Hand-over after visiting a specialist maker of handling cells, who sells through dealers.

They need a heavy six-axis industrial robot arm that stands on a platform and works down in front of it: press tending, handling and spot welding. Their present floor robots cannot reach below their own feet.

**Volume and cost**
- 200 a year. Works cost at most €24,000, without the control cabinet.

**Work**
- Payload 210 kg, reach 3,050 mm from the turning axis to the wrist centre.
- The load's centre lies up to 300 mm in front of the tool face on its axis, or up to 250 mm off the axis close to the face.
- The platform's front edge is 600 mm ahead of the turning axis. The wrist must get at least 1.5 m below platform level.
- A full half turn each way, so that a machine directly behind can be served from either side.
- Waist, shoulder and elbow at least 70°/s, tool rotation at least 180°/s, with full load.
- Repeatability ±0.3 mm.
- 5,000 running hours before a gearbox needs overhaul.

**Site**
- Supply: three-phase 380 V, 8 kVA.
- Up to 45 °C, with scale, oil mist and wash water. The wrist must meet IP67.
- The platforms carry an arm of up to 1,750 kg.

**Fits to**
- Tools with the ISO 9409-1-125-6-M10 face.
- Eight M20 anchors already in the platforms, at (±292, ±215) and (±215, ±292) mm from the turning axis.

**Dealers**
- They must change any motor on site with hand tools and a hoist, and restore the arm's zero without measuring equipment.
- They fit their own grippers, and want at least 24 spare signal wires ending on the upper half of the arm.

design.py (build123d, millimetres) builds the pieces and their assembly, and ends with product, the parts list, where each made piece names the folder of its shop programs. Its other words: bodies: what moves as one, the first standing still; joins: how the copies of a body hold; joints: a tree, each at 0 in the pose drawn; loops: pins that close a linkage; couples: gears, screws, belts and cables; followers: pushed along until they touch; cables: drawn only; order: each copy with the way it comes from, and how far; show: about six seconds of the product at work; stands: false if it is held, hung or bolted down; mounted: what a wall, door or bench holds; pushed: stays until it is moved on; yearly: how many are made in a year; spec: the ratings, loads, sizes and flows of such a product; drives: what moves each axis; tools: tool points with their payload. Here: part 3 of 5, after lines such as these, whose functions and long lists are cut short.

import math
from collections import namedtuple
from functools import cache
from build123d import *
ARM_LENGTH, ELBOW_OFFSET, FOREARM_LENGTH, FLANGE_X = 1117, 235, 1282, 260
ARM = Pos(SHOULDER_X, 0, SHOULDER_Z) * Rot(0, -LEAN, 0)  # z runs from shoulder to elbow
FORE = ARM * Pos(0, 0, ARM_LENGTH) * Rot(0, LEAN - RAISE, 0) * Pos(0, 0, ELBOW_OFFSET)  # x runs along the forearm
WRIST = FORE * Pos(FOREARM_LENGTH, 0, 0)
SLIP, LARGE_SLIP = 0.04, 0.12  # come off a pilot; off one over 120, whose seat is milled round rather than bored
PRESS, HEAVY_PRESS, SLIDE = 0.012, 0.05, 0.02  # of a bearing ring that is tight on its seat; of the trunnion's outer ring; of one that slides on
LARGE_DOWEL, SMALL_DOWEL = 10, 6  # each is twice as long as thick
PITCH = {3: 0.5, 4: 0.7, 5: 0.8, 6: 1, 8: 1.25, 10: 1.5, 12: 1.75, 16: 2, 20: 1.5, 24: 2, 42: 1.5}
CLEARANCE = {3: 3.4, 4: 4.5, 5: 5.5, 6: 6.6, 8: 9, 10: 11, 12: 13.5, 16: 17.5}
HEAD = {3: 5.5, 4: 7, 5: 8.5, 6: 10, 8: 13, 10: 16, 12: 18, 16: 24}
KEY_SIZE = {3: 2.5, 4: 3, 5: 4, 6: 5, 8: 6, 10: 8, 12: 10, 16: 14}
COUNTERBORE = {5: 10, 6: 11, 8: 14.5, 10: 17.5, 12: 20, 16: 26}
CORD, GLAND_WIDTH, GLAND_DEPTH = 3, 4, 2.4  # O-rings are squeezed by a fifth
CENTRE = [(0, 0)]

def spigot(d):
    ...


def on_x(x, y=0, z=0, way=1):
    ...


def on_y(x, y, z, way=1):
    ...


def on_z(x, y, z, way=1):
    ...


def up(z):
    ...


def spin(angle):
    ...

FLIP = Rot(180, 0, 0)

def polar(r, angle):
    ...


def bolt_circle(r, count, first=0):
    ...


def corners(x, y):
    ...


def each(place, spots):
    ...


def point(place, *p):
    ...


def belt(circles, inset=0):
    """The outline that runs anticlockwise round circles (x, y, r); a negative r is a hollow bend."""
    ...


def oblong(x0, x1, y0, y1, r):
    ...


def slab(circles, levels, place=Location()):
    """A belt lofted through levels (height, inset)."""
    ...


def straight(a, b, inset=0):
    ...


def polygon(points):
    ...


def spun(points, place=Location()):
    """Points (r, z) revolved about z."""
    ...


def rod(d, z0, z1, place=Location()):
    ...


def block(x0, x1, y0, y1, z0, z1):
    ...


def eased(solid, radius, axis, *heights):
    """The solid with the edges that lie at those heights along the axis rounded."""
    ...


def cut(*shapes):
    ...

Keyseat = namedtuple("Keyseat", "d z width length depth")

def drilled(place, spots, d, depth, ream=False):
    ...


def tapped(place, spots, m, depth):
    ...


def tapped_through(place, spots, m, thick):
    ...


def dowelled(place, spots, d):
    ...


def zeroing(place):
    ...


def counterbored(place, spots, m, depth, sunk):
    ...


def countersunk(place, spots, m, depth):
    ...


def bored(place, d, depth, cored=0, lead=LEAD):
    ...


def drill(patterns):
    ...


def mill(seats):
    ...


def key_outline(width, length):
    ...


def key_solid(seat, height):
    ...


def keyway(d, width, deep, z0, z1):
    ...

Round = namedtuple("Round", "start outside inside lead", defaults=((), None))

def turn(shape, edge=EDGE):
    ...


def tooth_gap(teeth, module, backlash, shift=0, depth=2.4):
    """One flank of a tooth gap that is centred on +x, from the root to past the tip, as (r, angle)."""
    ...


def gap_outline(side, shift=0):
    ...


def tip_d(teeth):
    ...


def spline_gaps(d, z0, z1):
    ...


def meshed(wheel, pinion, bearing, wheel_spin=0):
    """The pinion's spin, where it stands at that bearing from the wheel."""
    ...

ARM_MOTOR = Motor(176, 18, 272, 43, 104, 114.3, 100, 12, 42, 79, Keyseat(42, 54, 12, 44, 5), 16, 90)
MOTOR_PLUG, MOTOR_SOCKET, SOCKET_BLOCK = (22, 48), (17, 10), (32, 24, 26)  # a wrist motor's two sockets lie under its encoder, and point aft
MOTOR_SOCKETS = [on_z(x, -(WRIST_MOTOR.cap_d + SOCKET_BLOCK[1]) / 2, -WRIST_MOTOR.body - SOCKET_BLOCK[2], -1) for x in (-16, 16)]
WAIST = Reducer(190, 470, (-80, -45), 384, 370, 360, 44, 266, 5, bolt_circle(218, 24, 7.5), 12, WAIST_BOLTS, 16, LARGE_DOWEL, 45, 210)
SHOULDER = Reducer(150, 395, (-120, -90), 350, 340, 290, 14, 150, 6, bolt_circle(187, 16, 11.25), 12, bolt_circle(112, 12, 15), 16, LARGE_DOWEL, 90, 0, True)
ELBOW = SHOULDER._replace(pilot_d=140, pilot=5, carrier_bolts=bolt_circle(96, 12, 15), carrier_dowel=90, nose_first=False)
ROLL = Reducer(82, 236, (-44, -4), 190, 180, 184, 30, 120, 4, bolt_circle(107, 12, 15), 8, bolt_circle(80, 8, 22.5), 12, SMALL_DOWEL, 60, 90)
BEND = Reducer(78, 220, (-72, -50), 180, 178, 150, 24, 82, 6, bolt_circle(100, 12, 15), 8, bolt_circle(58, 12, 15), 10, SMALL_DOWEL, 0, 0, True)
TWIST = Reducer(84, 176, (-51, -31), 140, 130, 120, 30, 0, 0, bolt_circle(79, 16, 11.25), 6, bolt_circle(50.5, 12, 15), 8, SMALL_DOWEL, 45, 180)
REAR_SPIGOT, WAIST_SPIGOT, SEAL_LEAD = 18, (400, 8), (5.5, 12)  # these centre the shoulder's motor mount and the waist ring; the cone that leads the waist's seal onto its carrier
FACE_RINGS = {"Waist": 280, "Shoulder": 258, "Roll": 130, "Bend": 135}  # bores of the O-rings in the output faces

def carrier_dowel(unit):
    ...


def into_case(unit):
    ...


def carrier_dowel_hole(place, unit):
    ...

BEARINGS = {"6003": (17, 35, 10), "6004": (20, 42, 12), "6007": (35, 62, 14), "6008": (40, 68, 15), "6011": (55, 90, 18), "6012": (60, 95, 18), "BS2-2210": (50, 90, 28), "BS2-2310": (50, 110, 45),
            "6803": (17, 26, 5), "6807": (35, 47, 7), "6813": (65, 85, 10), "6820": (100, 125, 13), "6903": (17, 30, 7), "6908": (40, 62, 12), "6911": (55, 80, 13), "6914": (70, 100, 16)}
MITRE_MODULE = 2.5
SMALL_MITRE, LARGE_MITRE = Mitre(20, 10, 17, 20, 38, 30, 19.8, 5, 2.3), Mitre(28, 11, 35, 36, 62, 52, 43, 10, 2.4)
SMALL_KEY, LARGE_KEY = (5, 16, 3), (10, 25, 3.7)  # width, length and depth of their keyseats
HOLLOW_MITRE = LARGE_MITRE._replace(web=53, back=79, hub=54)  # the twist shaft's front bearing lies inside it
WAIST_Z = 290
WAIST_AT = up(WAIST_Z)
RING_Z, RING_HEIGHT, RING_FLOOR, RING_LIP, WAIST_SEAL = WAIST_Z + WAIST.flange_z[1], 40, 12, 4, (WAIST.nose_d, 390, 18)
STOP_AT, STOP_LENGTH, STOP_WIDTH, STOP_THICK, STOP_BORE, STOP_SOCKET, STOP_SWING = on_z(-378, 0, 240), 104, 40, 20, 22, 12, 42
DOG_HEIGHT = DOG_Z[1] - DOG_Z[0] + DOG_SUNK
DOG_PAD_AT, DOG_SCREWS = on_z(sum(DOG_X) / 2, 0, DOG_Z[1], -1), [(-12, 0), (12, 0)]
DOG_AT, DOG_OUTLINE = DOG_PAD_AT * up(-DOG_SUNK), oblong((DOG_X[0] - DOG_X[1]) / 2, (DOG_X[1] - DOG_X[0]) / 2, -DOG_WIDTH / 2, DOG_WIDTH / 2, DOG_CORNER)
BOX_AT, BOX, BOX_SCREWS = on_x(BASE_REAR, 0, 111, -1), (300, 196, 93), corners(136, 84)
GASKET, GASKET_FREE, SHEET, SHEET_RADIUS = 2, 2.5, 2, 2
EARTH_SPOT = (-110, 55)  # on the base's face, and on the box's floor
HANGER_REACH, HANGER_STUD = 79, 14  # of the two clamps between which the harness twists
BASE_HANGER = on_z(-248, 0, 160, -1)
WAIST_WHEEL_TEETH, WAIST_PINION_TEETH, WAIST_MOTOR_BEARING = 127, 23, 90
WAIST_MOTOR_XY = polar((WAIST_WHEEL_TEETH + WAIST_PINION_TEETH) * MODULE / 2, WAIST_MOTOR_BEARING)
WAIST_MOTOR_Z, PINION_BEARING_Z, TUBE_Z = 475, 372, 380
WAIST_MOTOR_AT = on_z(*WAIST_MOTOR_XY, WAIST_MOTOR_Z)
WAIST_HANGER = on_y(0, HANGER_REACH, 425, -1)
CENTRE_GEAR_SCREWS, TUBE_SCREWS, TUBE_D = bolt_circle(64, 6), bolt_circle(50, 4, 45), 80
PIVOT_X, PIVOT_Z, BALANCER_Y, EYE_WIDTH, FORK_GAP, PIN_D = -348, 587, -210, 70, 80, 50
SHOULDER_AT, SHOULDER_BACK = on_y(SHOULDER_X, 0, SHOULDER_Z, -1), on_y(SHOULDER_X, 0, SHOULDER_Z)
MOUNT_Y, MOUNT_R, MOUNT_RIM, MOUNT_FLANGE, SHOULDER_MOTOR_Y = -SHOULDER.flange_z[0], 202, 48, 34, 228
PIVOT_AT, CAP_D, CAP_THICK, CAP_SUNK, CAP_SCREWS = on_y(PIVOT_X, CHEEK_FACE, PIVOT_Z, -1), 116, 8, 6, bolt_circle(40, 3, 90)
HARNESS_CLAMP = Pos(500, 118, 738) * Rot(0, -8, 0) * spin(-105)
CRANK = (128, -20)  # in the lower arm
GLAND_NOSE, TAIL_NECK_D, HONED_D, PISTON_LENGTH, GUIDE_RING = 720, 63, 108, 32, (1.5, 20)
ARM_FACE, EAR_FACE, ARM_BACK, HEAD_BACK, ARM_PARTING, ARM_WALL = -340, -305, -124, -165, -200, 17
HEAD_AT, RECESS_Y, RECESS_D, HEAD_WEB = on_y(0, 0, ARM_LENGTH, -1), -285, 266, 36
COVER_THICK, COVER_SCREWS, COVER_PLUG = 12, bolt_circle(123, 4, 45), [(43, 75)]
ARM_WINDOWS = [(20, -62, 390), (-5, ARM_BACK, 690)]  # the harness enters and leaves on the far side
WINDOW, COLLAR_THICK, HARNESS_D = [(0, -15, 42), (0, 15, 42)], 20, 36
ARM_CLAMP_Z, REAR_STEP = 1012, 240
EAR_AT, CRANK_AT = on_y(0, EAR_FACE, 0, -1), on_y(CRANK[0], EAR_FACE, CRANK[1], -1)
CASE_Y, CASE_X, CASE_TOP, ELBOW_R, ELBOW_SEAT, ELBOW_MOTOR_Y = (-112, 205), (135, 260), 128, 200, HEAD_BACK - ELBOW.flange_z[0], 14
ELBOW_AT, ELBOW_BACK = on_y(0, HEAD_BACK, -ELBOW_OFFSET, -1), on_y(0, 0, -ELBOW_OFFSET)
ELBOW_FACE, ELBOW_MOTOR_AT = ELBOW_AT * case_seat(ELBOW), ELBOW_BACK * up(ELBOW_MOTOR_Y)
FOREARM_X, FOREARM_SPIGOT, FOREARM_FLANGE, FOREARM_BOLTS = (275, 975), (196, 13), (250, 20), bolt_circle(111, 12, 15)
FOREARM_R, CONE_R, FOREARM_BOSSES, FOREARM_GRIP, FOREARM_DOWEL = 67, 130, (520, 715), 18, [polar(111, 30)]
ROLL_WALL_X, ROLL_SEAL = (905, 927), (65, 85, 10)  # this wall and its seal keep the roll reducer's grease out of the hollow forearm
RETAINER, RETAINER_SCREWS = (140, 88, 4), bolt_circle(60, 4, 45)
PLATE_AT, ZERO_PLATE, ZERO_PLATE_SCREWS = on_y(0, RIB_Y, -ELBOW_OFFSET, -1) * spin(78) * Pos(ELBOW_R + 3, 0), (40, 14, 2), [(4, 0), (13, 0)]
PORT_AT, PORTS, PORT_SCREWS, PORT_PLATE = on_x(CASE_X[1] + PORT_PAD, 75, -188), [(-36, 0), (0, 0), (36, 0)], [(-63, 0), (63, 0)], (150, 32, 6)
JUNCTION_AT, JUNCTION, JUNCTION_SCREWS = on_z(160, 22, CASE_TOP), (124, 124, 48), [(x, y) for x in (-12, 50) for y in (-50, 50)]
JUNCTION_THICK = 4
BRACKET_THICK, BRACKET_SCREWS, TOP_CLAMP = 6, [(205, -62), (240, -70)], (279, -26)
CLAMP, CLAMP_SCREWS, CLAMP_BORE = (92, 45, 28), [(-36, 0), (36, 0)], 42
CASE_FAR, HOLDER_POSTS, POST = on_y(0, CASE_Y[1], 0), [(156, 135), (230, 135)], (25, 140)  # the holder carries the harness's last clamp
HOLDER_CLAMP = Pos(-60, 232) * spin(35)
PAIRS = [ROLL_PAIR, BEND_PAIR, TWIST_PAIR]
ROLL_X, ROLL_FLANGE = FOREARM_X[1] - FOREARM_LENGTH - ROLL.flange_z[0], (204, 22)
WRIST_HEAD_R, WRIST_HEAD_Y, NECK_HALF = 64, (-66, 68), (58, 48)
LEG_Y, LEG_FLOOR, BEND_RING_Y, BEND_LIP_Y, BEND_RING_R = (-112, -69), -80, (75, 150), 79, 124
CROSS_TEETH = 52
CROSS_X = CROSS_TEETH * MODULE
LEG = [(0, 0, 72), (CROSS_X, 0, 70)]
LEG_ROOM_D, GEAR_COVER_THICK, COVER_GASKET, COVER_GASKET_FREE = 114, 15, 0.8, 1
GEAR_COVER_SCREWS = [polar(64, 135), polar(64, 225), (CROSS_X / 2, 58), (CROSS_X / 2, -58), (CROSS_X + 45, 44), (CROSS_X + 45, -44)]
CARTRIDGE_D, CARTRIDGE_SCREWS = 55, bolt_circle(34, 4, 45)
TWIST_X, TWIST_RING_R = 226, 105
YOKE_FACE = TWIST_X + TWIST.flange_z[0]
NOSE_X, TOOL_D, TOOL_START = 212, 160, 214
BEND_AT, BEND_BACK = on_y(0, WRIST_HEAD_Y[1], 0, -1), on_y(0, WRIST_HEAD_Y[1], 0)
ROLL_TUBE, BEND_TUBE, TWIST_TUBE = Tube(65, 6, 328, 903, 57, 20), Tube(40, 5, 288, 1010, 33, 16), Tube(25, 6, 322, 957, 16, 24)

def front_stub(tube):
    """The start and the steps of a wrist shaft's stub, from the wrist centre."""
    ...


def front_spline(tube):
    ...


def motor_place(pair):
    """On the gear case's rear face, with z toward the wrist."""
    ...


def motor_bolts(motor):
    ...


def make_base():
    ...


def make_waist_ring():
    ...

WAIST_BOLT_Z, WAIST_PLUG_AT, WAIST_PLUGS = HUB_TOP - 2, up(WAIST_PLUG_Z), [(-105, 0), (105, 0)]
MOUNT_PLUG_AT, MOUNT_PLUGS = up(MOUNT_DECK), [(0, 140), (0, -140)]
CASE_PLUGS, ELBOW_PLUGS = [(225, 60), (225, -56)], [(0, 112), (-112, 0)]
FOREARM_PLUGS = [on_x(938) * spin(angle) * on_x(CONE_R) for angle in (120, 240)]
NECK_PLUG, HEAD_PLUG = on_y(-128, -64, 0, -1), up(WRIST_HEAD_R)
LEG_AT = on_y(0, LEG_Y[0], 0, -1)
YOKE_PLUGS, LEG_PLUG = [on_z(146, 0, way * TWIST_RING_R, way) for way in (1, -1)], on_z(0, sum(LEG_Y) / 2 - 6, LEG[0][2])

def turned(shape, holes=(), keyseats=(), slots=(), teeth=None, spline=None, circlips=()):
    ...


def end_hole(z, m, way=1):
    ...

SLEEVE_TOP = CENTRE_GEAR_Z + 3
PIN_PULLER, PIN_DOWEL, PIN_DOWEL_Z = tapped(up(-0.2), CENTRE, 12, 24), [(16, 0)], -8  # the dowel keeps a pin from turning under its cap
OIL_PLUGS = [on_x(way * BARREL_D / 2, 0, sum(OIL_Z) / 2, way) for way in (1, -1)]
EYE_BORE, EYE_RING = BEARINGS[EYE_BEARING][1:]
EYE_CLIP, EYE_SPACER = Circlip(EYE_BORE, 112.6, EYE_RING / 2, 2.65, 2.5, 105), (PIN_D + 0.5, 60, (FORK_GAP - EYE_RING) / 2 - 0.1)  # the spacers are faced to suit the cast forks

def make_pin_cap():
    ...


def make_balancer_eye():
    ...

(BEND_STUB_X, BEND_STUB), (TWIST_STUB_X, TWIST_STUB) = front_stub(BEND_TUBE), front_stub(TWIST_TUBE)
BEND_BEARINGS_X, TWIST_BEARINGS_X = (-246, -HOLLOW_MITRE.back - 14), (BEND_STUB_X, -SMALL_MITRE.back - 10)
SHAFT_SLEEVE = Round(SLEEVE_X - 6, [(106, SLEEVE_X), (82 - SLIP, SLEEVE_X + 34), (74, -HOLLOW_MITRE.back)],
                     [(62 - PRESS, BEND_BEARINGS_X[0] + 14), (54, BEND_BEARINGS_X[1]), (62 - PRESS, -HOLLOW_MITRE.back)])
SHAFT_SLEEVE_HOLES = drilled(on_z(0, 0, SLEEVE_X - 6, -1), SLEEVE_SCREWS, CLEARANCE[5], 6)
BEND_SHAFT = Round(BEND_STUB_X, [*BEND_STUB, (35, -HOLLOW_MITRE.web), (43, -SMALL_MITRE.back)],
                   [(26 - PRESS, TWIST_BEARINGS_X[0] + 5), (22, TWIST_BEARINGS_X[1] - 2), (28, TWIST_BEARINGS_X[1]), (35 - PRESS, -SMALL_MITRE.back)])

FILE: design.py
BEND_SHAFT_KEY = Keyseat(35, -HOLLOW_MITRE.back + 13, *LARGE_KEY)
TWIST_SHAFT = Round(TWIST_STUB_X, [*TWIST_STUB, (17, -SMALL_MITRE.web)])
TWIST_SHAFT_KEY = Keyseat(17, -SMALL_MITRE.back + 8.5, *SMALL_KEY)
TWIST_SHAFT_HOLES = end_hole(-SMALL_MITRE.web, 6)
CARTRIDGE_TOP = 6 - LEG_FLOOR
CROSS_GEAR_Z = (CARTRIDGE_TOP + 2, CARTRIDGE_TOP + 18)
CARTRIDGE_GLAND = -LEG_FLOOR - 5.5
CARTRIDGE = Round(SMALL_MITRE.back, [(CARTRIDGE_D - SLIDE, CARTRIDGE_GLAND - GLAND_WIDTH / 2), (CARTRIDGE_D - 2 * GLAND_DEPTH, CARTRIDGE_GLAND + GLAND_WIDTH / 2), (CARTRIDGE_D - SLIDE, -LEG_FLOOR), (80, CARTRIDGE_TOP)],
                  [(35 - PRESS, SMALL_MITRE.back + 10), (28, CARTRIDGE_TOP - 10), (35 - PRESS, CARTRIDGE_TOP)])
CARTRIDGE_HOLES = countersunk(up(CARTRIDGE_TOP), CARTRIDGE_SCREWS, 5, 6)
CROSS_SPACER = Round(SMALL_MITRE.back + 10, [(22.8, CARTRIDGE_TOP - 10)], [(17.2, CARTRIDGE_TOP - 10)])  # takes the end screws' force past the balls
CROSS_SHAFT = Round(SMALL_MITRE.web + 0.5, [(17, CROSS_GEAR_Z[1] - 0.5)])
CROSS_SHAFT_KEYS = [Keyseat(17, SMALL_MITRE.back - 8.5, *SMALL_KEY), Keyseat(17, CARTRIDGE_TOP + 8.5, *SMALL_KEY)]
CROSS_SHAFT_HOLES = end_hole(CROSS_SHAFT.start, 6, -1) + end_hole(CROSS_GEAR_Z[1] - 0.5, 6)
CROSS_GEAR = Round(CARTRIDGE_TOP, [(22.8, CROSS_GEAR_Z[0]), (tip_d(CROSS_TEETH), CROSS_GEAR_Z[1])], [(17, CROSS_GEAR_Z[1])])
CROSS_GEAR_KEYWAY = (17, 5, 2.3, CARTRIDGE_TOP, CROSS_GEAR_Z[1])


def make_shaft_sleeve():
    return turned(SHAFT_SLEEVE, SHAFT_SLEEVE_HOLES)


def make_bend_shaft():
    return turned(BEND_SHAFT, keyseats=[BEND_SHAFT_KEY], spline=front_spline(BEND_TUBE))


def make_twist_shaft():
    return turned(TWIST_SHAFT, TWIST_SHAFT_HOLES, [TWIST_SHAFT_KEY], spline=front_spline(TWIST_TUBE))


def make_cartridge():
    return turned(CARTRIDGE, CARTRIDGE_HOLES)


def make_cross_spacer():
    return turned(CROSS_SPACER)


def make_cross_shaft():
    return turned(CROSS_SHAFT, CROSS_SHAFT_HOLES, CROSS_SHAFT_KEYS)


def make_cross_gear():
    return turned(CROSS_GEAR, slots=[CROSS_GEAR_KEYWAY], teeth=(CROSS_TEETH, *CROSS_GEAR_Z))


# ---------------------------------------------------------------- covers and tool flange
BEND_COVER_AT = BEND_BACK * up(-BEND.flange_z[0])
BEND_COVER, BEND_COVER_PLUGS = Round(0, [(BEND.flange_d, 10), (180, 22)], [(168, 12), (0, 22)]), BEND.carrier_bolts[::6]
BEND_COVER_HOLES = drilled(up(10), BEND.case_bolts, CLEARANCE[8], 10) + tapped_through(up(22), BEND_COVER_PLUGS, 12, 10)
BEND_SEAL, TWIST_SEAL = (BEND.nose_d, BEND.seat_d, 13), (TWIST.nose_d, 140, 12)
NOSE_RING = Round(YOKE_FACE + 1, [(192, YOKE_FACE + 26), (180, NOSE_X)], [(TWIST.flange_d + LARGE_SLIP, TWIST_X + TWIST.flange_z[1]), (124, NOSE_X - TWIST_SEAL[2]), (TWIST_SEAL[1], NOSE_X)])
NOSE_RING_HOLES = counterbored(up(NOSE_X), TWIST.case_bolts, 6, 17, 7)
# ISO 9409-1-125-6-M10: six M10 on a circle of 125, outside 160 h8, recess 80 H7, dowel 10 H7
TOOL_FLANGE = Round(TOOL_START, [(TOOL_D, FLANGE_X)], [(TWIST.nose_d + SLIP, TWIST_X), (0, FLANGE_X - 8), (80, FLANGE_X)])
TOOL_FLANGE_HOLES = (counterbored(up(FLANGE_X), TWIST.carrier_bolts, 8, FLANGE_X - TWIST_X, 14) + tapped(up(FLANGE_X), bolt_circle(62.5, 6, 30), 10, 16)
                     + drilled(up(FLANGE_X), [(62.5, 0)], 10, 12, ream=True))
TOOL_FLANGE_DATUMS = carrier_dowel_hole(up(TWIST_X), TWIST) + zeroing(on_y(0, -TOOL_D / 2, TWIST_X + 5, -1))
ELBOW_COVER = Round(-COVER_THICK, [(RECESS_D - 1, 0), (50, 5)])
ARM_CLAMP_AT = on_y(0, RECESS_Y, ARM_CLAMP_Z, -1)
ELBOW_COVER_HOLES = (countersunk(up(0), COVER_SCREWS, 6, COVER_THICK) + tapped_through(up(0), COVER_PLUG, 42, COVER_THICK)
                     + tapped_through(Pos(0, ARM_CLAMP_Z - ARM_LENGTH), CLAMP_SCREWS, 6, COVER_THICK))
CONDUIT_SLEEVE = Round(-64, [(54, -CLAMP[1] / 2 - 0.1), (CLAMP_BORE - 0.2, CLAMP[1] / 2 + 0.1), (54, 64)], [(34, 64)])
STOP_BUSH = Round(-STOP_SOCKET, [(STOP_BORE - 0.1, STOP_THICK + 1.4), (30, STOP_THICK + 4)], [(12.5, STOP_THICK + 4)])


def make_bend_cover():
    return turned(BEND_COVER, BEND_COVER_HOLES)


def make_nose_ring():
    return turned(NOSE_RING, NOSE_RING_HOLES)


def make_tool_flange():
    return turned(TOOL_FLANGE, TOOL_FLANGE_HOLES + TOOL_FLANGE_DATUMS)


def make_elbow_cover():
    return turned(ELBOW_COVER, ELBOW_COVER_HOLES)


def make_conduit_sleeve():
    return turned(CONDUIT_SLEEVE)


def make_stop_bush():
    return turned(STOP_BUSH)


# ================================================================ milled pieces
GEAR_COVER_ROUND, GEAR_COVER_ROOM, GEAR_COVER_PLUG = 8, (40, 10), Pos(CROSS_X / 2, -18, GEAR_COVER_THICK)
CREASE_X, CREASE_Y, CREASE = CROSS_X / 2, (-6, 28), (3, 0.6)
GEAR_COVER_HOLES = counterbored(up(GEAR_COVER_THICK), GEAR_COVER_SCREWS, 5, GEAR_COVER_THICK, 8)
GEAR_COVER_TAP = tapped_through(GEAR_COVER_PLUG, CENTRE, 12, GEAR_COVER_THICK)
STOP_OUTLINE = [(x, 0, STOP_WIDTH / 2) for x in (0, STOP_LENGTH - STOP_WIDTH / 2)]
STOP_HOLES = drilled(up(STOP_THICK), CENTRE, STOP_BORE, STOP_THICK, ream=True)
DOG_HOLES = counterbored(up(DOG_HEIGHT), DOG_SCREWS, 10, DOG_HEIGHT, 14)
CLAMP_SUNK = 7
CLAMP_HOLES = counterbored(up(CLAMP[2]), CLAMP_SCREWS, 6, CLAMP[2], CLAMP_SUNK)


def make_gear_cover():
    with BuildPart() as cover:
        extrude(Face(belt(LEG)), GEAR_COVER_THICK)
        fillet(cover.edges().group_by(Axis.Z)[-1], GEAR_COVER_ROUND)
        mill([bored(Pos(x, 0) * FLIP, *GEAR_COVER_ROOM, lead=0) for x in (0, CROSS_X)])
        cut(slab([(CREASE_X, y, CREASE[0] / 2) for y in CREASE_Y], straight(GEAR_COVER_THICK - CREASE[1], GEAR_COVER_THICK)))
        drill(GEAR_COVER_HOLES + GEAR_COVER_TAP)
    return cover.part


def make_swinging_stop():
    with BuildPart() as stop:
        extrude(Face(belt(STOP_OUTLINE)), STOP_THICK)
        drill(STOP_HOLES)
    return stop.part


def make_stop_dog():
    with BuildPart() as dog:
        extrude(Face(belt(DOG_OUTLINE)), DOG_HEIGHT)
        drill(DOG_HOLES)
    return dog.part


def clamp_section():
    with BuildSketch(Plane.XZ) as section:
        Rectangle(CLAMP[0], CLAMP[2], align=(Align.CENTER, Align.MIN))
        fillet(section.vertices().group_by(Axis.Y)[-1], 4)
        Circle(CLAMP_BORE / 2, mode=Mode.SUBTRACT)
    return section.sketch.face()


def make_clamp_half():
    """Two of these close round a harness, or round the neck of a sleeve, that lies along y."""
    with BuildPart() as half:
        extrude(clamp_section(), CLAMP[1] / 2, both=True)
        drill(CLAMP_HOLES)
    return half.part


# ================================================================ sheet pieces
PLUG_WINDOWS, PLUG_SCREWS = [(-62, 0), (62, 0)], corners(16, 65)  # for bulkhead housings of size 24B: holes 130 x 32, cut-out 112 x 35
PLUG_WINDOW, BOARD_SPOTS, BOARD = (35, 112), corners(22, 42), (54, 94, 1.6)
BOX_SIDE_HOLES = [(-16, 26), (44, 26)]  # along the box's side, and from its back
BATTERY_X, BATTERY_SCREWS, BOARD_PLUGS = -112, [(0, -26), (0, 26)], [(0, 36), (0, -34)]
JUNCTION_LID_HOLES = [(-28, -18), (28, -18)]


def tray(size, holes):
    """A tray whose floor lies from z = 0 down to -SHEET, with four walls folded up; the corners are relieved, and filled with seam sealer before coating"""
    width, height, depth = size
    bend = SHEET_RADIUS + SHEET
    with BuildPart() as box:
        add(block(bend - width / 2, width / 2 - bend, bend - height / 2, height / 2 - bend, -SHEET, 0))
        for angle, out, along in ((0, width, height), (90, height, width), (180, width, height), (270, height, width)):
            with BuildSketch(mode=Mode.PRIVATE) as wall:
                with Locations((out / 2 - bend, SHEET_RADIUS)):
                    Circle(bend)
                    Circle(SHEET_RADIUS, mode=Mode.SUBTRACT)
                    Rectangle(bend, bend, align=(Align.MIN, Align.MAX), mode=Mode.INTERSECT)
                with Locations((out / 2, SHEET_RADIUS)):
                    Rectangle(SHEET, depth - bend, align=(Align.MAX, Align.MIN))
            add(Solid.extrude(wall.face(), (0, 0, along - 2 * bend)).moved(spin(angle) * on_y(0, along / 2 - bend, 0, -1)))
        for x, y, d in holes:
            cut(rod(d, -SHEET, 0, Pos(x, y)))
    return box.part


CLINCH_NUT = (5.4, 7.9)
BOX_HOLES = ([(x, y, CLEARANCE[6]) for x, y in BOX_SCREWS] + [(x + dx, y + dy, CLINCH_NUT[0]) for x, y in PLUG_WINDOWS for dx, dy in PLUG_SCREWS]
             + [(x, y, 4.2) for x, y in BOARD_SPOTS] + [(BATTERY_X, y, CLEARANCE[4]) for _, y in BATTERY_SCREWS] + [(*EARTH_SPOT, 6)])
JUNCTION_HOLES = [(x, y, CLEARANCE[5]) for x, y in JUNCTION_SCREWS] + [(x, y, 12.2) for x, y in JUNCTION_LID_HOLES]
SIDE_HOLE_D, HARNESS_SLOT, HARNESS_SLOT_Z = 12.2, (84, 26), 26


def make_connector_box():
    with BuildPart() as box:
        add(tray(BOX, BOX_HOLES))
        cut(*(slab(oblong(-PLUG_WINDOW[0] / 2, PLUG_WINDOW[0] / 2, -PLUG_WINDOW[1] / 2, PLUG_WINDOW[1] / 2, 2), straight(-SHEET, 0), Pos(x, y)) for x, y in PLUG_WINDOWS))
        cut(*(rod(SIDE_HOLE_D, -SHEET, 0, on_x(BOX[0] / 2, y, z)) for y, z in BOX_SIDE_HOLES))
    return box.part


def make_junction_box():
    with BuildPart() as box:
        add(tray(JUNCTION, JUNCTION_HOLES))
        cut(slab(oblong(-HARNESS_SLOT[0] / 2, HARNESS_SLOT[0] / 2, -HARNESS_SLOT[1] / 2, HARNESS_SLOT[1] / 2, 12), straight(-SHEET, 0), on_y(0, -JUNCTION[1] / 2, HARNESS_SLOT_Z, -1)))
    return box.part


GASKET_INSIDE = (BOX[0] - 52, BOX[1] - 48)


def make_box_gasket():
    with BuildPart() as gasket:
        with BuildSketch():
            RectangleRounded(BOX[0] + 4, BOX[1] + 4, 4)
            RectangleRounded(*GASKET_INSIDE, 10, mode=Mode.SUBTRACT)
            with Locations(*BOX_SCREWS):
                Circle(5.25, mode=Mode.SUBTRACT)
        extrude(amount=GASKET_FREE)
    return gasket.part


GASKET_WINDOW = [(0, 0, LEG_ROOM_D / 2), (*GEAR_COVER_SCREWS[3], -9), (CROSS_X, 0, LEG_ROOM_D / 2), (*GEAR_COVER_SCREWS[2], -9)]


def make_cover_gasket():
    return plate(Face(belt(LEG), [belt(GASKET_WINDOW)]), COVER_GASKET_FREE, [(x, y, CLEARANCE[5]) for x, y in GEAR_COVER_SCREWS])


def make_harness_collar():
    """It is slit to go round the harness, and 1.6 larger all round than the arm's cast window."""
    with BuildPart() as collar:
        extrude(Face(belt(WINDOW, -1.6)), COLLAR_THICK)
        cut(rod(HARNESS_D, 0, COLLAR_THICK), block(0, 60, -0.75, 0.75, 0, COLLAR_THICK))
    return collar.part


# The bracket lies on the elbow housing's top, in that housing's x and y; its pointed tab hangs down the near side.
BRACKET_RADIUS, BRACKET_BEND_Y, TAB_X, TAB_TIP = 12, -116, (188, 290), (202, 122, 14)
BRACKET_PLAN = [(TAB_X[0], BRACKET_BEND_Y), (TAB_X[1], BRACKET_BEND_Y), (328, -56), (328, 0), (230, 0), (230, -44), (TAB_X[0], -44)]
BRACKET_HOLES = [(x, y, CLEARANCE[8]) for x, y in BRACKET_SCREWS]
BRACKET_TAPS = tapped_through(up(BRACKET_THICK), [(TOP_CLAMP[0] + x, TOP_CLAMP[1] + y) for x, y in CLAMP_SCREWS], 6, BRACKET_THICK)
TAB_PLAN = [(TAB_X[0], 0), (TAB_X[0], TAB_TIP[1] - 6), (TAB_TIP[0] - 6, TAB_TIP[1]), (TAB_TIP[0] + TAB_TIP[2], TAB_TIP[1] - 4), (TAB_X[1], 30), (TAB_X[1], 0)]

def make_clamp_bracket():
    outer = BRACKET_RADIUS + BRACKET_THICK
    with BuildPart() as bracket:
        extrude(polygon(BRACKET_PLAN), BRACKET_THICK, dir=(0, 0, 1))
        axis = on_x(0, BRACKET_BEND_Y, -BRACKET_RADIUS)
        add((rod(2 * outer, *TAB_X, axis) - rod(2 * BRACKET_RADIUS, *TAB_X, axis)) & block(*TAB_X, BRACKET_BEND_Y - outer, BRACKET_BEND_Y, -BRACKET_RADIUS, outer))
        extrude(polygon([(x, BRACKET_BEND_Y - BRACKET_RADIUS, -BRACKET_RADIUS - drop) for x, drop in TAB_PLAN]), BRACKET_THICK, dir=(0, -1, 0))
        cut(*(rod(d, 0, BRACKET_THICK, Pos(x, y)) for x, y, d in BRACKET_HOLES))
        drill(BRACKET_TAPS)
    return bracket.part


PORT_HOLES = [(x, y, CLEARANCE[6]) for x, y in PORT_SCREWS]
PORT_TAPS = tapped_through(up(PORT_PLATE[2]), PORTS, 20, PORT_PLATE[2])
RETAINER_HOLES = [(0, 0, RETAINER[1])] + [(x, y, CLEARANCE[6]) for x, y in RETAINER_SCREWS]


def plate(outline, thick, holes, taps=()):
    with BuildPart() as piece:
        extrude(outline, thick)
        cut(*(rod(d, 0, thick, Pos(x, y)) for x, y, d in holes))
        drill(taps)
    return piece.part


PORT_OUTLINE = oblong(-PORT_PLATE[0] / 2, PORT_PLATE[0] / 2, -PORT_PLATE[1] / 2, PORT_PLATE[1] / 2, 12)


HOLDER_SCREWS = [tuple(point(HOLDER_CLAMP, *spot, 0))[:2] for spot in CLAMP_SCREWS]
HOLDER_OUTLINE = [(*HOLDER_POSTS[0], 16), (*HOLDER_POSTS[1], 16), (*HOLDER_SCREWS[1], 26), (*HOLDER_SCREWS[0], 26)]
HOLDER_HOLES, HOLDER_TAPS = [(x, y, CLEARANCE[8]) for x, y in HOLDER_POSTS], tapped_through(up(BRACKET_THICK), HOLDER_SCREWS, 6, BRACKET_THICK)


def make_harness_holder():
    return plate(Face(belt(HOLDER_OUTLINE)), BRACKET_THICK, HOLDER_HOLES, HOLDER_TAPS)


def make_port_plate():
    return plate(Face(belt(PORT_OUTLINE)), PORT_PLATE[2], PORT_HOLES, PORT_TAPS)


ZERO_PLATE_OUTLINE = oblong(-ZERO_PLATE[0] / 2, ZERO_PLATE[0] / 2, -ZERO_PLATE[1] / 2, ZERO_PLATE[1] / 2, 2)
ZERO_PLATE_HOLES = [(x, y, CLEARANCE[3]) for x, y in ZERO_PLATE_SCREWS]


def make_zero_plate():
    return plate(Face(belt(ZERO_PLATE_OUTLINE)), ZERO_PLATE[2], ZERO_PLATE_HOLES)


JUNCTION_OUTLINE = oblong(-JUNCTION[0] / 2, JUNCTION[0] / 2, -JUNCTION[1] / 2, JUNCTION[1] / 2, 1)
TERMINAL_AT, TERMINAL, TERMINAL_EAR, TERMINAL_SCREWS = Pos(6, 6, JUNCTION_THICK), (70, 24, 30), 4.5, [(-40, 0), (40, 0)]
TERMINAL_TAPS = tapped_through(TERMINAL_AT, TERMINAL_SCREWS, 3, JUNCTION_THICK)


def make_junction_floor():
    return plate(Face(belt(JUNCTION_OUTLINE)), JUNCTION_THICK, JUNCTION_HOLES[:len(JUNCTION_SCREWS)], TERMINAL_TAPS)


def make_bearing_retainer():
    return plate(Face(Wire.make_circle(RETAINER[0] / 2)), RETAINER[2], RETAINER_HOLES)


def make_battery_board():
    return plate(Face(belt(oblong(-BOARD[0] / 2, BOARD[0] / 2, -BOARD[1] / 2, BOARD[1] / 2, 2))), BOARD[2], [(x, y, 3.2) for x, y in BOARD_SPOTS])


# ================================================================ bought pieces
def ring(inner, outer, width, z=0):
    with BuildPart() as piece:
        turn(Round(z, [(outer, z + width)], [(inner, z + width)]), 0.3)
    return piece.part


def hex_socket(across, z0, z1):
    return Solid.extrude(polygon([(*polar(across / math.sqrt(3), 60 * k), z0) for k in range(6)]), (0, 0, z1 - z0))


@cache
def cap_screw(m, length):
    head = HEAD[m] / 2
    with BuildPart() as screw:
        add(spun([(0, -length), (m / 2 - 0.6, -length), (m / 2, 0.6 - length), (m / 2, 0), (head, 0), (head, 0.9 * m), (0.88 * head, m), (0, m)]))
        cut(hex_socket(KEY_SIZE[m], 0.45 * m, m))
    return screw.part


@cache
def flush_screw(m, length):
    with BuildPart() as screw:
        add(spun([(0, -length), (m / 2 - 0.6, -length), (m / 2, 0.6 - length), (m / 2, -0.62 * m), (1.12 * m, 0), (0, 0)]))
        cut(hex_socket(round(0.63 * m), -0.44 * m, 0))
    return screw.part


@cache
def bearing(name):
    """The inner and the outer ring; the row of balls or rollers is a rib on the inner one, which runs in the outer's raceway"""
    bore, outside, width = BEARINGS[name]
    land, row = (bore + share * (outside - bore) for share in (0.32, 0.62))
    with BuildPart() as inner:
        turn(Round(0, [(land, 0.3 * width), (row, 0.7 * width), (land, width)], [(bore, width)]), 0.3)
    with BuildPart() as outer:
        turn(Round(0, [(outside, width)], [(land + 0.5, 0.3 * width - 0.05), (row + 0.5, 0.7 * width + 0.05), (land + 0.5, width)]), 0.3)
    return inner.part, outer.part


def lip_seal(shaft, outside, width):
    with BuildPart() as seal:
        r, big = shaft / 2, outside / 2
        add(spun([(big, 0), (big, width), (big - 2, width), (big - 2, 2), (r + 3, 2), (r + 2.5, 0.8 * width), (r, 0.7 * width), (r + 1, 0)]))
    return seal.part


def o_ring(bore, cord=CORD):
    return Solid.make_torus((bore + cord) / 2, cord / 2)


def face_gland(bore, place):
    """The groove for an O-ring in a face."""
    return rod(bore + CORD + GLAND_WIDTH, -GLAND_DEPTH, 0, place) - rod(bore + CORD - GLAND_WIDTH, -GLAND_DEPTH, 0, place)


def face_ring(bore):
    return o_ring(bore).moved(up(-GLAND_DEPTH / 2))


def circlip(clip):
    """It lies against the bearing's side of its groove."""
    z = clip.z if clip.groove < clip.seat else clip.z + clip.width - clip.thick
    with BuildPart() as piece:
        add(rod(max(clip.groove, clip.rim), z, z + clip.thick))
        cut(rod(min(clip.groove, clip.rim), z, z + clip.thick), block(0, clip.groove, -3, 3, z, z + clip.thick))
    return piece.part


def guide_ring(inner, outer):
    """It is cut through, to spring into its groove."""
    return ring(inner, outer, GUIDE_RING[1] - 0.2) - block(0, outer, -1.5, 1.5, 0, GUIDE_RING[1])


def parallel_key(seat, height):
    return Solid.extrude(key_outline(seat.width, seat.length), (0, 0, height))


def dowel(d):
    with BuildPart() as pin:
        turn(Round(0, [(d, 2 * d)]), 0.1 * d)
    return pin.part


def lock_nut(m, outside, width, collar):
    """It bears with its collar, at z = 0."""
    with BuildPart() as nut:
        turn(Round(-width, [(outside, -1.5), (collar, 0)], [(m, 0)]), 0.3)
        cut(*(block(outside / 2 - 2, outside, -2, 2, -width, 0).moved(spin(45 + 90 * k)) for k in range(4)))
    return nut.part


def screw_plug(m, head, height=4):
    with BuildPart() as plug:
        turn(Round(-min(m - 2, 14), [(m, 0), (head, height)]))
        cut(hex_socket(min(m / 2, 10), -2, height))
    return plug.part


def flush_plug():
    with BuildPart() as plug:
        turn(Round(-12, [(12, 0)]))
        cut(hex_socket(6, -5, 0))
    return plug.part


def buffer(size, m):
    return turned(Round(-m - 2, [(m, 0), size]))


def make_pressure_gauge():
    with BuildPart() as gauge:
        turn(Round(-8, [(10, 0), (14, 7), (25, 22)]))
        add(hex_socket(14, 0.5, 7))
    return gauge.part


def threads(patterns):
    return [{"male": False, "d": h.tap, "pitch": PITCH[h.tap], "from": list(point(place)), "to": list(point(place, 0, 0, -h.thread))}
            for h in patterns if h.tap for place in each(h.place, h.spots)]


def thread(d, pitch, z0, z1, male=True):
    return {"male": male, "d": d, "pitch": pitch, "from": [0, 0, z0], "to": [0, 0, z1]}


@cache
def mitre_gear(gear):
    pitch_r, slope = gear.teeth * MITRE_MODULE / 2, math.sqrt(0.5)
    cone = pitch_r / slope
    toe = 1 - gear.face / cone
    spot = lambda along, out: ((along + out) * slope, (along - out) * slope)  # along the pitch cone, and square to it
    rim = 1.25 * MITRE_MODULE + 1.5
    heel = spot(cone, -rim)
    recess = min(spot(cone * toe, -rim)[0], 22)
    shoulder = min(heel[1] + heel[0] - gear.hub / 2, gear.back - 3)
    section = [(gear.bore / 2, gear.web), (recess, gear.web), spot(cone * toe, -rim), spot(cone * toe, MITRE_MODULE * toe), spot(cone, MITRE_MODULE),
               (heel[0] + heel[1] - shoulder, shoulder), (gear.hub / 2, shoulder + 0.5), (gear.hub / 2, gear.back - 2), (gear.collar / 2, gear.back - 2), (gear.collar / 2, gear.back), (gear.bore / 2, gear.back)]
    gap = gap_outline(tooth_gap(gear.teeth / slope, MITRE_MODULE, 0.3), cone)
    ends = [gap.scale(f, about=(0, 0, 0)).moved(Rot(0, 45, 0) * up(cone * f)) for f in (toe - 0.02, 1.02)]
    with BuildPart() as piece:
        add(spun(section))
        cut(*(Solid.make_loft(ends, ruled=True).moved(spin((k + 0.5) * 360 / gear.teeth)) for k in range(gear.teeth)))
        cut(keyway(gear.bore, gear.key, gear.key_deep, gear.web - 1, gear.back))
    return piece.part


# ---------------------------------------------------------------- servo motors: the flange's face is at z = 0, the shaft points to +z
def motor_end_hole(motor):
    return tapped(up(motor.shaft_length), CENTRE, motor.end_screw, 2.5 * motor.end_screw)


def motor_ring(motor):
    return round(motor.spigot) + 7


def motor_stations(motor):
    """Rotor core from, to; brake from, to."""
    return -motor.body + 62, -motor.flange - 22, -motor.body + 10, -motor.body + 50


@cache
def motor_case(motor):
    half = motor.square / 2
    core_start, core_end, brake_start, brake_end = motor_stations(motor)
    with BuildPart() as case:
        with BuildSketch(Plane.XY.offset(-motor.body)):
            RectangleRounded(motor.square, motor.square, 10)
            with Locations(*corners(half, half)):
                Circle(math.hypot(half, half) - motor.circle + HEAD[motor.screw] / 2 + 4, mode=Mode.SUBTRACT)
        extrude(amount=motor.body - motor.flange)
        add(slab(oblong(-half, half, -half, half, 16), straight(-motor.flange, 0)))
        add(rod(motor.spigot - SLIP, 0, 6))
        if motor.socket:
            add(block(-24, 24, -half - 22, -half + 1, -motor.body + 14, -motor.body + 62).moved(spin(motor.socket)))  # power and brake socket
        else:
            wide, high, long = SOCKET_BLOCK
            add([shape for place in MOTOR_SOCKETS for shape in (block(-wide / 2, wide / 2, -high / 2, high / 2, -long, 0).moved(place), rod(MOTOR_SOCKET[0], 0, MOTOR_SOCKET[1], place))])
        cut(rod(motor.shaft + 0.1, -motor.body, core_start), rod(motor.shaft + 6.1, core_end, 6), rod(0.55 * motor.square + 1, core_start - 2, core_end + 2), rod(0.7 * motor.square, brake_start, brake_end))
        cut(face_gland(motor_ring(motor), Location()))
        drill(drilled(up(0), motor_bolts(motor), CLEARANCE[motor.screw], motor.flange))
    return case.part


@cache
def motor_rotor(motor):
    core_start, core_end, _, _ = motor_stations(motor)
    with BuildPart() as rotor:
        turn(Round(-motor.body - 20, [(12, -motor.body), (motor.shaft, core_start), (0.55 * motor.square, core_end), (motor.shaft + 6, 12), (motor.shaft, motor.shaft_length)]))
        add(key_solid(motor.key, motor.key.depth + (3 if motor.key.width >= 10 else 2.5)))
        drill(motor_end_hole(motor))
    return rotor.part


@cache
def motor_brake(motor):
    _, _, start, end = motor_stations(motor)
    return ring(motor.shaft + 0.5, 0.7 * motor.square, end - start, start)


@cache
def motor_encoder(motor):
    half, top = motor.cap_d / 2, -motor.body - motor.cap
    with BuildPart() as encoder:
        add(eased(slab(oblong(-half, half, -half, half, 22), straight(top, -motor.body)), 3, Axis.Z, top))
        if motor.socket:
            add(turned(Round(half - 4, [(28, half + 16), (20, half + 34)])).moved(on_y(0, 0, top + 19, -1)))  # signal socket
        cut(rod(13, -motor.body - 22, -motor.body))
    return encoder.part


def motor_plug():
    return turned(Round(0, [(MOTOR_PLUG[0], 16), (MOTOR_PLUG[0] - 3, MOTOR_PLUG[1])], [(MOTOR_SOCKET[0], MOTOR_SOCKET[1] + 1), (0, MOTOR_PLUG[1])]))


# ---------------------------------------------------------------- cycloidal reducers: case, carrier and input; discs, cranks, pins, main bearings and their own seals stay undrawn
def carrier_d(unit):
    return unit.body_d - 24


def flange_face(unit):
    """The side of the case's flange that is turned away from its seat."""
    return up(unit.flange_z[0]) * FLIP if unit.nose_first else up(unit.flange_z[1])


def pilot(unit, z, way):
    """The steps of a case's pilot with its O-ring groove, which starts at the flange's side z."""
    seat = spigot(unit.seat_d)
    steps = [(seat, 6), (unit.seat_d - 2 * GLAND_DEPTH, 10), (seat, REAR_SPIGOT)]
    return [(d, z + far) for d, far in steps] if way > 0 else [(d, z - near) for (d, _), near in zip(steps, (0, 6, 10))][::-1]


def reducer_case(unit, sunk=0, o_ring_bore=0):
    rear, front = unit.flange_z
    start, outside = rear, [(unit.flange_d, front)]
    if unit.nose_first:
        outside += pilot(unit, front, 1)
    else:
        start, outside = 4 - unit.length, [(unit.body_d, rear - REAR_SPIGOT), *pilot(unit, rear, -1), *outside]
    if unit == SHOULDER:
        start, outside = rear - REAR_SPIGOT, pilot(unit, rear, -1) + outside
    if unit == WAIST:
        outside += [(spigot(WAIST_SPIGOT[0]), front + WAIST_SPIGOT[1])]
    if unit in (SHOULDER, ELBOW, BEND):
        outside += [(unit.body_d, -unit.nose - 1 if unit == BEND else -5)]  # the two large ones carry their own output seal in this end
    with BuildPart() as case:
        turn(Round(start, outside, [(carrier_d(unit) + 0.2, outside[-1][1])]))
        cut(rod(max(unit.nose_d, carrier_d(unit)) + 0.2, -unit.nose - 0.1, 0))
        if unit in (SHOULDER, ELBOW):
            add(rod(carrier_d(unit) + 1, 0.1 - unit.nose, -5) - rod(unit.nose_d + 0.2, -unit.nose, 0))
        if unit == BEND:  # here the case turns; its rear plate carries the input's tail
            add(spun([(83, rear), (83, rear - 11), (10.1, rear - 11), (10.1, rear - 7), (79, rear - 7), (79, rear)]))
            drill(drilled(up(rear - 7), unit.carrier_bolts, 18, 4))
        if o_ring_bore:
            cut(face_gland(o_ring_bore, flange_face(unit)))
        depth = front - rear
        drill(counterbored(up(front), unit.case_bolts, unit.case_m, depth, sunk) if sunk else drilled(up(front), unit.case_bolts, CLEARANCE[unit.case_m], depth))
        drill(dowelled(into_case(unit), CENTRE, unit.dowel))
    return case.part


def case_o_ring(unit, front=None):
    front = unit.nose_first if front is None else front
    return o_ring(unit.seat_d - GLAND_DEPTH - CORD).moved(up(unit.flange_z[1] + 8 if front else unit.flange_z[0] - 8))


CARRIER_SUNK, WAIST_DRAIN = {16: 17, 10: 11}, on_z(*polar(120, 150), -WAIST.length, -1)  # the drain is reached through the connector box's window


def carrier_holes(unit):
    if unit.nose_first:
        return counterbored(on_z(0, 0, -unit.length, -1), unit.carrier_bolts, unit.carrier_m, unit.length, CARRIER_SUNK[unit.carrier_m])
    return tapped(up(0), unit.carrier_bolts, unit.carrier_m, 2 * unit.carrier_m + 2) + tapped(WAIST_DRAIN, CENTRE, 12, 14) * (unit == WAIST)


def reducer_carrier(unit, bore, o_ring_bore=0):
    outside = [(carrier_d(unit), -unit.nose), (unit.nose_d, 0)] + [(spigot(unit.pilot_d), unit.pilot)] * bool(unit.pilot)
    with BuildPart() as carrier:
        turn(Round(-unit.length, outside, bore))
        if unit == WAIST:
            r, (depth, length) = unit.nose_d / 2, SEAL_LEAD
            cut(spun([(r - depth, 0), (r, -length), (r + 1, -length), (r + 1, 0)]))
        drill(carrier_holes(unit) + dowelled(up(0), carrier_dowel(unit), unit.dowel))
        if o_ring_bore:
            cut(face_gland(o_ring_bore, Location()))
    return carrier.part


WAIST_SLEEVE_HOLES = tapped(up(SLEEVE_TOP - WAIST_Z), CENTRE_GEAR_SCREWS, 8, 17)


def make_waist_carrier():
    return reducer_carrier(WAIST, [(TUBE_D, -182), (TUBE_D + 4.6, -178), (TUBE_D, -174), (110.2, -12.2), (152, 0), (250, WAIST.pilot)], FACE_RINGS["Waist"])


def make_waist_input():
    return turned(Round(-173.8, [(110, -12), (150 - SLIP, SLEEVE_TOP - WAIST_Z)], [(84, SLEEVE_TOP - WAIST_Z)]), WAIST_SLEEVE_HOLES)


SHOULDER_INPUT, ELBOW_INPUT, INPUT_HUB, INPUT_SUNK = 147, 127, 86, 18


def main_input(end):
    """The input gear that comes with the two large reducers; z = 0 is the motor's face."""
    shaft, length = ARM_MOTOR.shaft, ARM_MOTOR.shaft_length
    return turned(Round(12, [(64, INPUT_HUB), (44, end)], [(shaft, length), (CLEARANCE[16], end - INPUT_SUNK), (COUNTERBORE[16], end)]), slots=[(shaft, ARM_MOTOR.key.width, 3.3, 12, length)])


def input_room(unit, end, motor):
    """The carrier's bore round that gear; motor is how far the motor's face lies behind the output face."""
    return [(64.2, INPUT_HUB + 2 - motor), (44.2, end + 4 - motor), (0, unit.pilot)]


def make_shoulder_carrier():
    return reducer_carrier(SHOULDER, input_room(SHOULDER, SHOULDER_INPUT, SHOULDER_MOTOR_Y), FACE_RINGS["Shoulder"])


def make_elbow_carrier():
    return reducer_carrier(ELBOW, input_room(ELBOW, ELBOW_INPUT, ELBOW_MOTOR_Y - HEAD_BACK))


def make_roll_carrier():
    return reducer_carrier(ROLL, [(62.2, -60), (70.2, -50), (62.2, 0), (108, ROLL.pilot)], FACE_RINGS["Roll"])


def make_roll_input():
    start, stub = front_stub(ROLL_TUBE)
    land, r = stub[-1][1], ROLL_SEAL[0] / 2
    with BuildPart() as sleeve:
        turn(Round(start, [*stub, (ROLL_SEAL[0], ROLL_X - ROLL.length - 0.2), (62, ROLL_X - 59.9), (70, ROLL_X - 50.1), (62, ROLL_X - 10)], [(44, ROLL_X - 10)]))
        cut(spun([(r - 3.5, land), (r + 0.5, land), (r + 0.5, land + 7)]))  # leads the seal on
        cut(*spline_gaps(*front_spline(ROLL_TUBE)))
    return sleeve.part


def make_bend_carrier():
    return reducer_carrier(BEND, [(44, -50), (54, -40), (44, -9), (50, -8), (62 - PRESS, BEND.pilot)], FACE_RINGS["Bend"])


def make_twist_carrier():
    return reducer_carrier(TWIST, [(35 - PRESS, 10 - TWIST.length), (26, -60), (36, -50), (26, -30), (0, 0)])


def mitre_input(gear, bearing_width, body_d, collar, end, key, tail=()):
    """A reducer's input shaft, with z from the mitre gear's apex."""
    steps = [(gear.bore, gear.back + bearing_width), (body_d, collar + 0.05), (body_d + 10, collar + 9.95), (body_d, end), *tail]
    return turned(Round(gear.web + 0.5, steps), mitre_input_hole(gear), [key])


def mitre_input_hole(gear):
    return end_hole(gear.web + 0.5, 8 if gear == LARGE_MITRE else 6, -1)


BEND_INPUT_KEY = Keyseat(35, LARGE_MITRE.back - 12.5, *LARGE_KEY)


def make_bend_input():
    return mitre_input(LARGE_MITRE, 14, 43, WRIST_HEAD_Y[1] + 40, 140, BEND_INPUT_KEY, [(20, 151)])


def make_twist_input():
    return mitre_input(SMALL_MITRE, 10, 22.8, TWIST_X - CROSS_X - 60, 88, CROSS_SHAFT_KEYS[0])


# ---------------------------------------------------------------- electrical fittings
PLUG_FLANGE, LUG_THICK = 6, 1


def make_panel_connector():
    with BuildPart() as connector:
        add(slab(oblong(-22.5, 22.5, -70, 70, 4), straight(0, PLUG_FLANGE)))
        add(slab(oblong(-20, 20, -58, 58, 5), straight(PLUG_FLANGE, 28)))
        add(block(-17, 17, -54, 54, -22, 0))
        cut(block(-16, 16, -54, 54, 14, 28))
        drill(drilled(up(PLUG_FLANGE), PLUG_SCREWS, CLEARANCE[4], PLUG_FLANGE))
    return connector.part


def make_clinch_nut():
    return turned(Round(-0.9, [(CLINCH_NUT[0], 0), (CLINCH_NUT[1], 2)], [(4, 2)]))


def make_earth_lug():
    with BuildPart() as lug:
        extrude(Face(belt([(0, 0, 6), (0, -19, 3)])), LUG_THICK)
        add(rod(6, -22, -12, on_y(0, 0, 3.5)))
        cut(rod(6.4, 0, LUG_THICK))
    return lug.part


def make_earth_nut():
    with BuildPart() as nut:
        add([hex_socket(10, 0, 5.2), rod(9.4, 5.2, 7)])
        cut(rod(6, 0, 7))
    return nut.part


def make_harness_hanger():
    """z = 0 is the face that its stud goes into; the harness passes along y."""
    centre = on_y(0, 0, HANGER_REACH)
    with BuildPart() as hanger:
        add([rod(8, -HANGER_STUD, HANGER_REACH - 34), hex_socket(13, 0.6, 7), rod(72, -10, 10, centre), block(-48, 48, -10, 10, HANGER_REACH - 4, HANGER_REACH + 4)])
        cut(rod(61, -10, 10, centre))
    return hanger.part


def make_user_socket():
    return turned(Round(-18, [(20, 0), (26, 3), (21, 9)], [(0, 2), (16, 9)]))


def make_blanking_plug(head=18):
    return turned(Round(-SHEET - 3, [(SIDE_HOLE_D + 1, -SHEET), (SIDE_HOLE_D, 0), (head, 5)]))


def make_standoff():
    return ring(3, 4.2, 8)


BATTERY_HOLES = tapped(FLIP, BATTERY_SCREWS, 4, 9.5)


def make_battery():
    return slab(oblong(-13, 13, -33, 33, 10), straight(14, 60))


def make_battery_holder():
    with BuildPart() as holder:
        add(slab(oblong(-16, 16, -36, 36, 8), straight(0, 36)))
        cut(make_battery())
        drill(BATTERY_HOLES)
    return holder.part


def make_terminal_block():
    half_x, half_y = TERMINAL[0] / 2, TERMINAL[1] / 2
    with BuildPart() as terminal:
        add([block(-half_x, half_x, -half_y, half_y, 0, TERMINAL[2]), block(-half_x - 10, half_x + 10, -half_y, half_y, 0, TERMINAL_EAR)])
        drill(drilled(up(TERMINAL_EAR), TERMINAL_SCREWS, CLEARANCE[3], TERMINAL_EAR))
    return terminal.part


JUNCTION_CABLES = [(137, 10), (172, 7), (184, 7), (196, 7)]  # x along the forearm, and diameter


def make_harness_grommet():
    wide, high = HARNESS_SLOT[0] / 2, HARNESS_SLOT[1] / 2
    with BuildPart() as grommet:
        add(slab(oblong(-wide, wide, -high, high, 12), [(-SHEET - 2, -2), (-SHEET, -2)]))
        add(slab(oblong(-wide, wide, -high, high, 12), straight(-SHEET, 0)))
        add(slab(oblong(-wide, wide, -high, high, 12), [(0, -2), (2, -2)]))
        cut(*(rod(d - 1, -SHEET - 2, 2, Pos(x - JUNCTION_AT.position.X, 0)) for x, d in JUNCTION_CABLES))
    return grommet.part


# ================================================================ where things stand
ALONG, CENTRED = FORE * on_x(0), WRIST * on_x(0)  # z along the forearm, from above the elbow and from the wrist centre
WAIST_PINION_AT = Pos(*WAIST_MOTOR_XY) * spin(meshed(WAIST_WHEEL_TEETH, WAIST_PINION_TEETH, WAIST_MOTOR_BEARING))
MAIN_ROTOR_AT, MAIN_MOTOR_AT = WAIST_PINION_AT * up(WAIST_MOTOR_Z) * FLIP, WAIST_MOTOR_AT * FLIP * spin(-90)
ARM_MOTORS = [SHOULDER_AT * up(-SHOULDER_MOTOR_Y) * spin(-90), FORE * ELBOW_MOTOR_AT * FLIP * spin(180)]
WRIST_MOTORS = [FORE * motor_place(pair) * spin(angle) for pair, angle in zip(PAIRS, (-90, -90, 180))]
WRIST_ROTORS = [FORE * motor_place(pair) * spin(meshed(pair.wheel, pair.pinion, pair.bearing)) for pair in PAIRS]
PINIONS = [place * up(-CASE_X[0]) for place in WRIST_ROTORS]
SHOULDER_CARRIER, ELBOW_CARRIER = ARM * on_y(0, 0, 0, -1), ARM * HEAD_AT * up(-HEAD_BACK)
ROLL_AT, TWIST_AT = CENTRED * up(ROLL_X), CENTRED * up(TWIST_X)
MOUNT_AT, COVER_AT = SHOULDER_BACK * up(MOUNT_Y), ARM * HEAD_AT * up(-RECESS_Y)
CAPS = [PIVOT_AT * up(-CAP_SUNK), ARM * CRANK_AT]

PIVOT, CRANK_POINT = Vector(PIVOT_X, BALANCER_Y, PIVOT_Z), point(ARM, CRANK[0], BALANCER_Y, CRANK[1])
PUSH = (CRANK_POINT - PIVOT).normalized()
BARREL_AT, PLUNGER_AT = (Plane(p, (0, 1, 0), PUSH).location for p in (PIVOT, CRANK_POINT))
EYES = [Plane(PIVOT, PUSH, (0, 1, 0)).location, Plane(CRANK_POINT, -PUSH, (0, 1, 0)).location]
EYE_SPACERS = [place * side * up(EYE_RING / 2) for place in EYES for side in (Location(), FLIP)]

HALF_TOOTH = 180 / SMALL_MITRE.teeth
CROSS_SPIN = meshed(CROSS_TEETH, CROSS_TEETH, 0, HALF_TOOTH)
BACKWARD = WRIST * on_x(0, way=-1)
CROSS_AXES = [WRIST * on_y(x, 0, 0, -1) for x in (0, CROSS_X)]
CROSS = [CROSS_AXES[0] * spin(HALF_TOOTH), CROSS_AXES[1] * spin(CROSS_SPIN)]
TWIST_INPUT = WRIST * on_x(CROSS_X) * spin(HALF_TOOTH - CROSS_SPIN)
BEND_INPUT = WRIST * on_y(0, 0, 0) * spin(180 / LARGE_MITRE.teeth)
SMALL_MITRES = [BACKWARD, *CROSS, TWIST_INPUT]
CROSS_BEARINGS = [*(place * up(z) for place in CROSS for z in (SMALL_MITRE.back, CARTRIDGE_TOP - 10)), TWIST_INPUT * up(SMALL_MITRE.back), CENTRED * up(TWIST_BEARINGS_X[1])]
SHAFT_ENDS = [place * up(SMALL_MITRE.web) * FLIP for place in SMALL_MITRES] + [place * up(CROSS_GEAR_Z[1]) for place in CROSS]

BOX_FLOOR = BOX_AT * up(GASKET + BOX[2] - SHEET) * FLIP
BOX_BACK = BOX_FLOOR * up(-SHEET) * FLIP
JUNCTION_FLOOR = FORE * JUNCTION_AT * up(JUNCTION_THICK + JUNCTION[2] - SHEET) * FLIP
BRACKET_AT, HOLDER_AT = FORE * up(CASE_TOP), FORE * CASE_FAR * up(POST[1])
CLAMPS = [ARM * ARM_CLAMP_AT * up(CLAMP[2]), BRACKET_AT * Pos(*TOP_CLAMP, BRACKET_THICK + CLAMP[2]), HARNESS_CLAMP * up(CLAMP[2]),
          HOLDER_AT * HOLDER_CLAMP * up(BRACKET_THICK + CLAMP[2])]
HANGERS, COLLARS = [BASE_HANGER * spin(90), WAIST_HANGER], [ARM * on_y(*spot) for spot in ARM_WINDOWS]
EARTHS = [BOX_AT * Pos(*EARTH_SPOT), BOX_FLOOR * Pos(*EARTH_SPOT) * spin(180)]
GEAR_COVER_AT = WRIST * LEG_AT * up(COVER_GASKET)
# Two plugs to each grease room, so that fresh grease drives out the old; the waist has a third, at its lowest point.
GREASE_PLUGS = [*each(WAIST_PLUG_AT, WAIST_PLUGS), *each(MOUNT_AT * MOUNT_PLUG_AT, MOUNT_PLUGS), WAIST_AT * WAIST_DRAIN, *each(FORE * CASE_FAR, CASE_PLUGS), *each(FORE * ELBOW_MOTOR_AT, ELBOW_PLUGS),
                WRIST * NECK_PLUG, *each(WRIST * BEND_COVER_AT * up(22), BEND_COVER_PLUGS)]
FLUSH_PLUGS = [*(WRIST * p for p in (*YOKE_PLUGS, LEG_PLUG)), GEAR_COVER_AT * GEAR_COVER_PLUG, WRIST * HEAD_PLUG, *(FORE * p for p in FOREARM_PLUGS), *(BARREL_AT * p for p in OIL_PLUGS)]


def reducer_dowels(unit, case, carrier=None):
    """Each lies half in the reducer, into which it is pressed, and points out of it."""
    return [place * up(-unit.dowel) for place in (case * into_case(unit), (carrier or case) * Pos(*carrier_dowel(unit)[0]))]


LARGE_DOWELS = [*reducer_dowels(WAIST, WAIST_AT), *reducer_dowels(SHOULDER, SHOULDER_AT, SHOULDER_CARRIER), *reducer_dowels(ELBOW, FORE * ELBOW_AT, ELBOW_CARRIER),
                ALONG * Pos(*FOREARM_DOWEL[0], FOREARM_X[0] - LARGE_DOWEL)]
SMALL_DOWELS = [*reducer_dowels(ROLL, ROLL_AT), *reducer_dowels(BEND, WRIST * BEND_AT), *reducer_dowels(TWIST, TWIST_AT), *(cap * Pos(*PIN_DOWEL[0], PIN_DOWEL_Z) for cap in CAPS)]

if __name__ == "__main__":
    pin_cap, eye, eye_spacer, clamp_half = make_pin_cap(), make_balancer_eye(), ring(*EYE_SPACER), make_clamp_half()
    cartridge, cross_shaft, cross_gear, cross_spacer, collar = make_cartridge(), make_cross_shaft(), make_cross_gear(), make_cross_spacer(), make_harness_collar()
    wide_key, small_key = parallel_key(BEND_SHAFT_KEY, 6), parallel_key(TWIST_SHAFT_KEY, 5)
    end_washer, pinion_washer, clinch_nut, earth_lug, hanger = ring(6.6, 22, 2), ring(9, 28, 3), make_clinch_nut(), make_earth_lug(), make_harness_hanger()
    grease_plug, connector, socket = screw_plug(12, 19), make_panel_connector(), make_user_socket()
    blank, standoff, plug_o_ring = make_blanking_plug(), make_standoff(), o_ring(101.8, 4.5)
    assembly = Compound(children=[
        Location() * make_base(),  # Base-1
        WAIST_AT * reducer_case(WAIST),  # Waist reducer case-1
        WAIST_AT * make_waist_carrier(),  # Waist reducer carrier-1
        WAIST_AT * make_waist_input(),  # Waist reducer input-1
        WAIST_AT * case_o_ring(WAIST),  # Waist O-ring-1
        WAIST_AT * face_ring(FACE_RINGS["Waist"]),  # Waist face O-ring-1

        up(RING_Z) * make_waist_ring(),  # Waist ring-1
        up(RING_Z + RING_HEIGHT - RING_LIP) * FLIP * lip_seal(*WAIST_SEAL),  # Waist seal-1
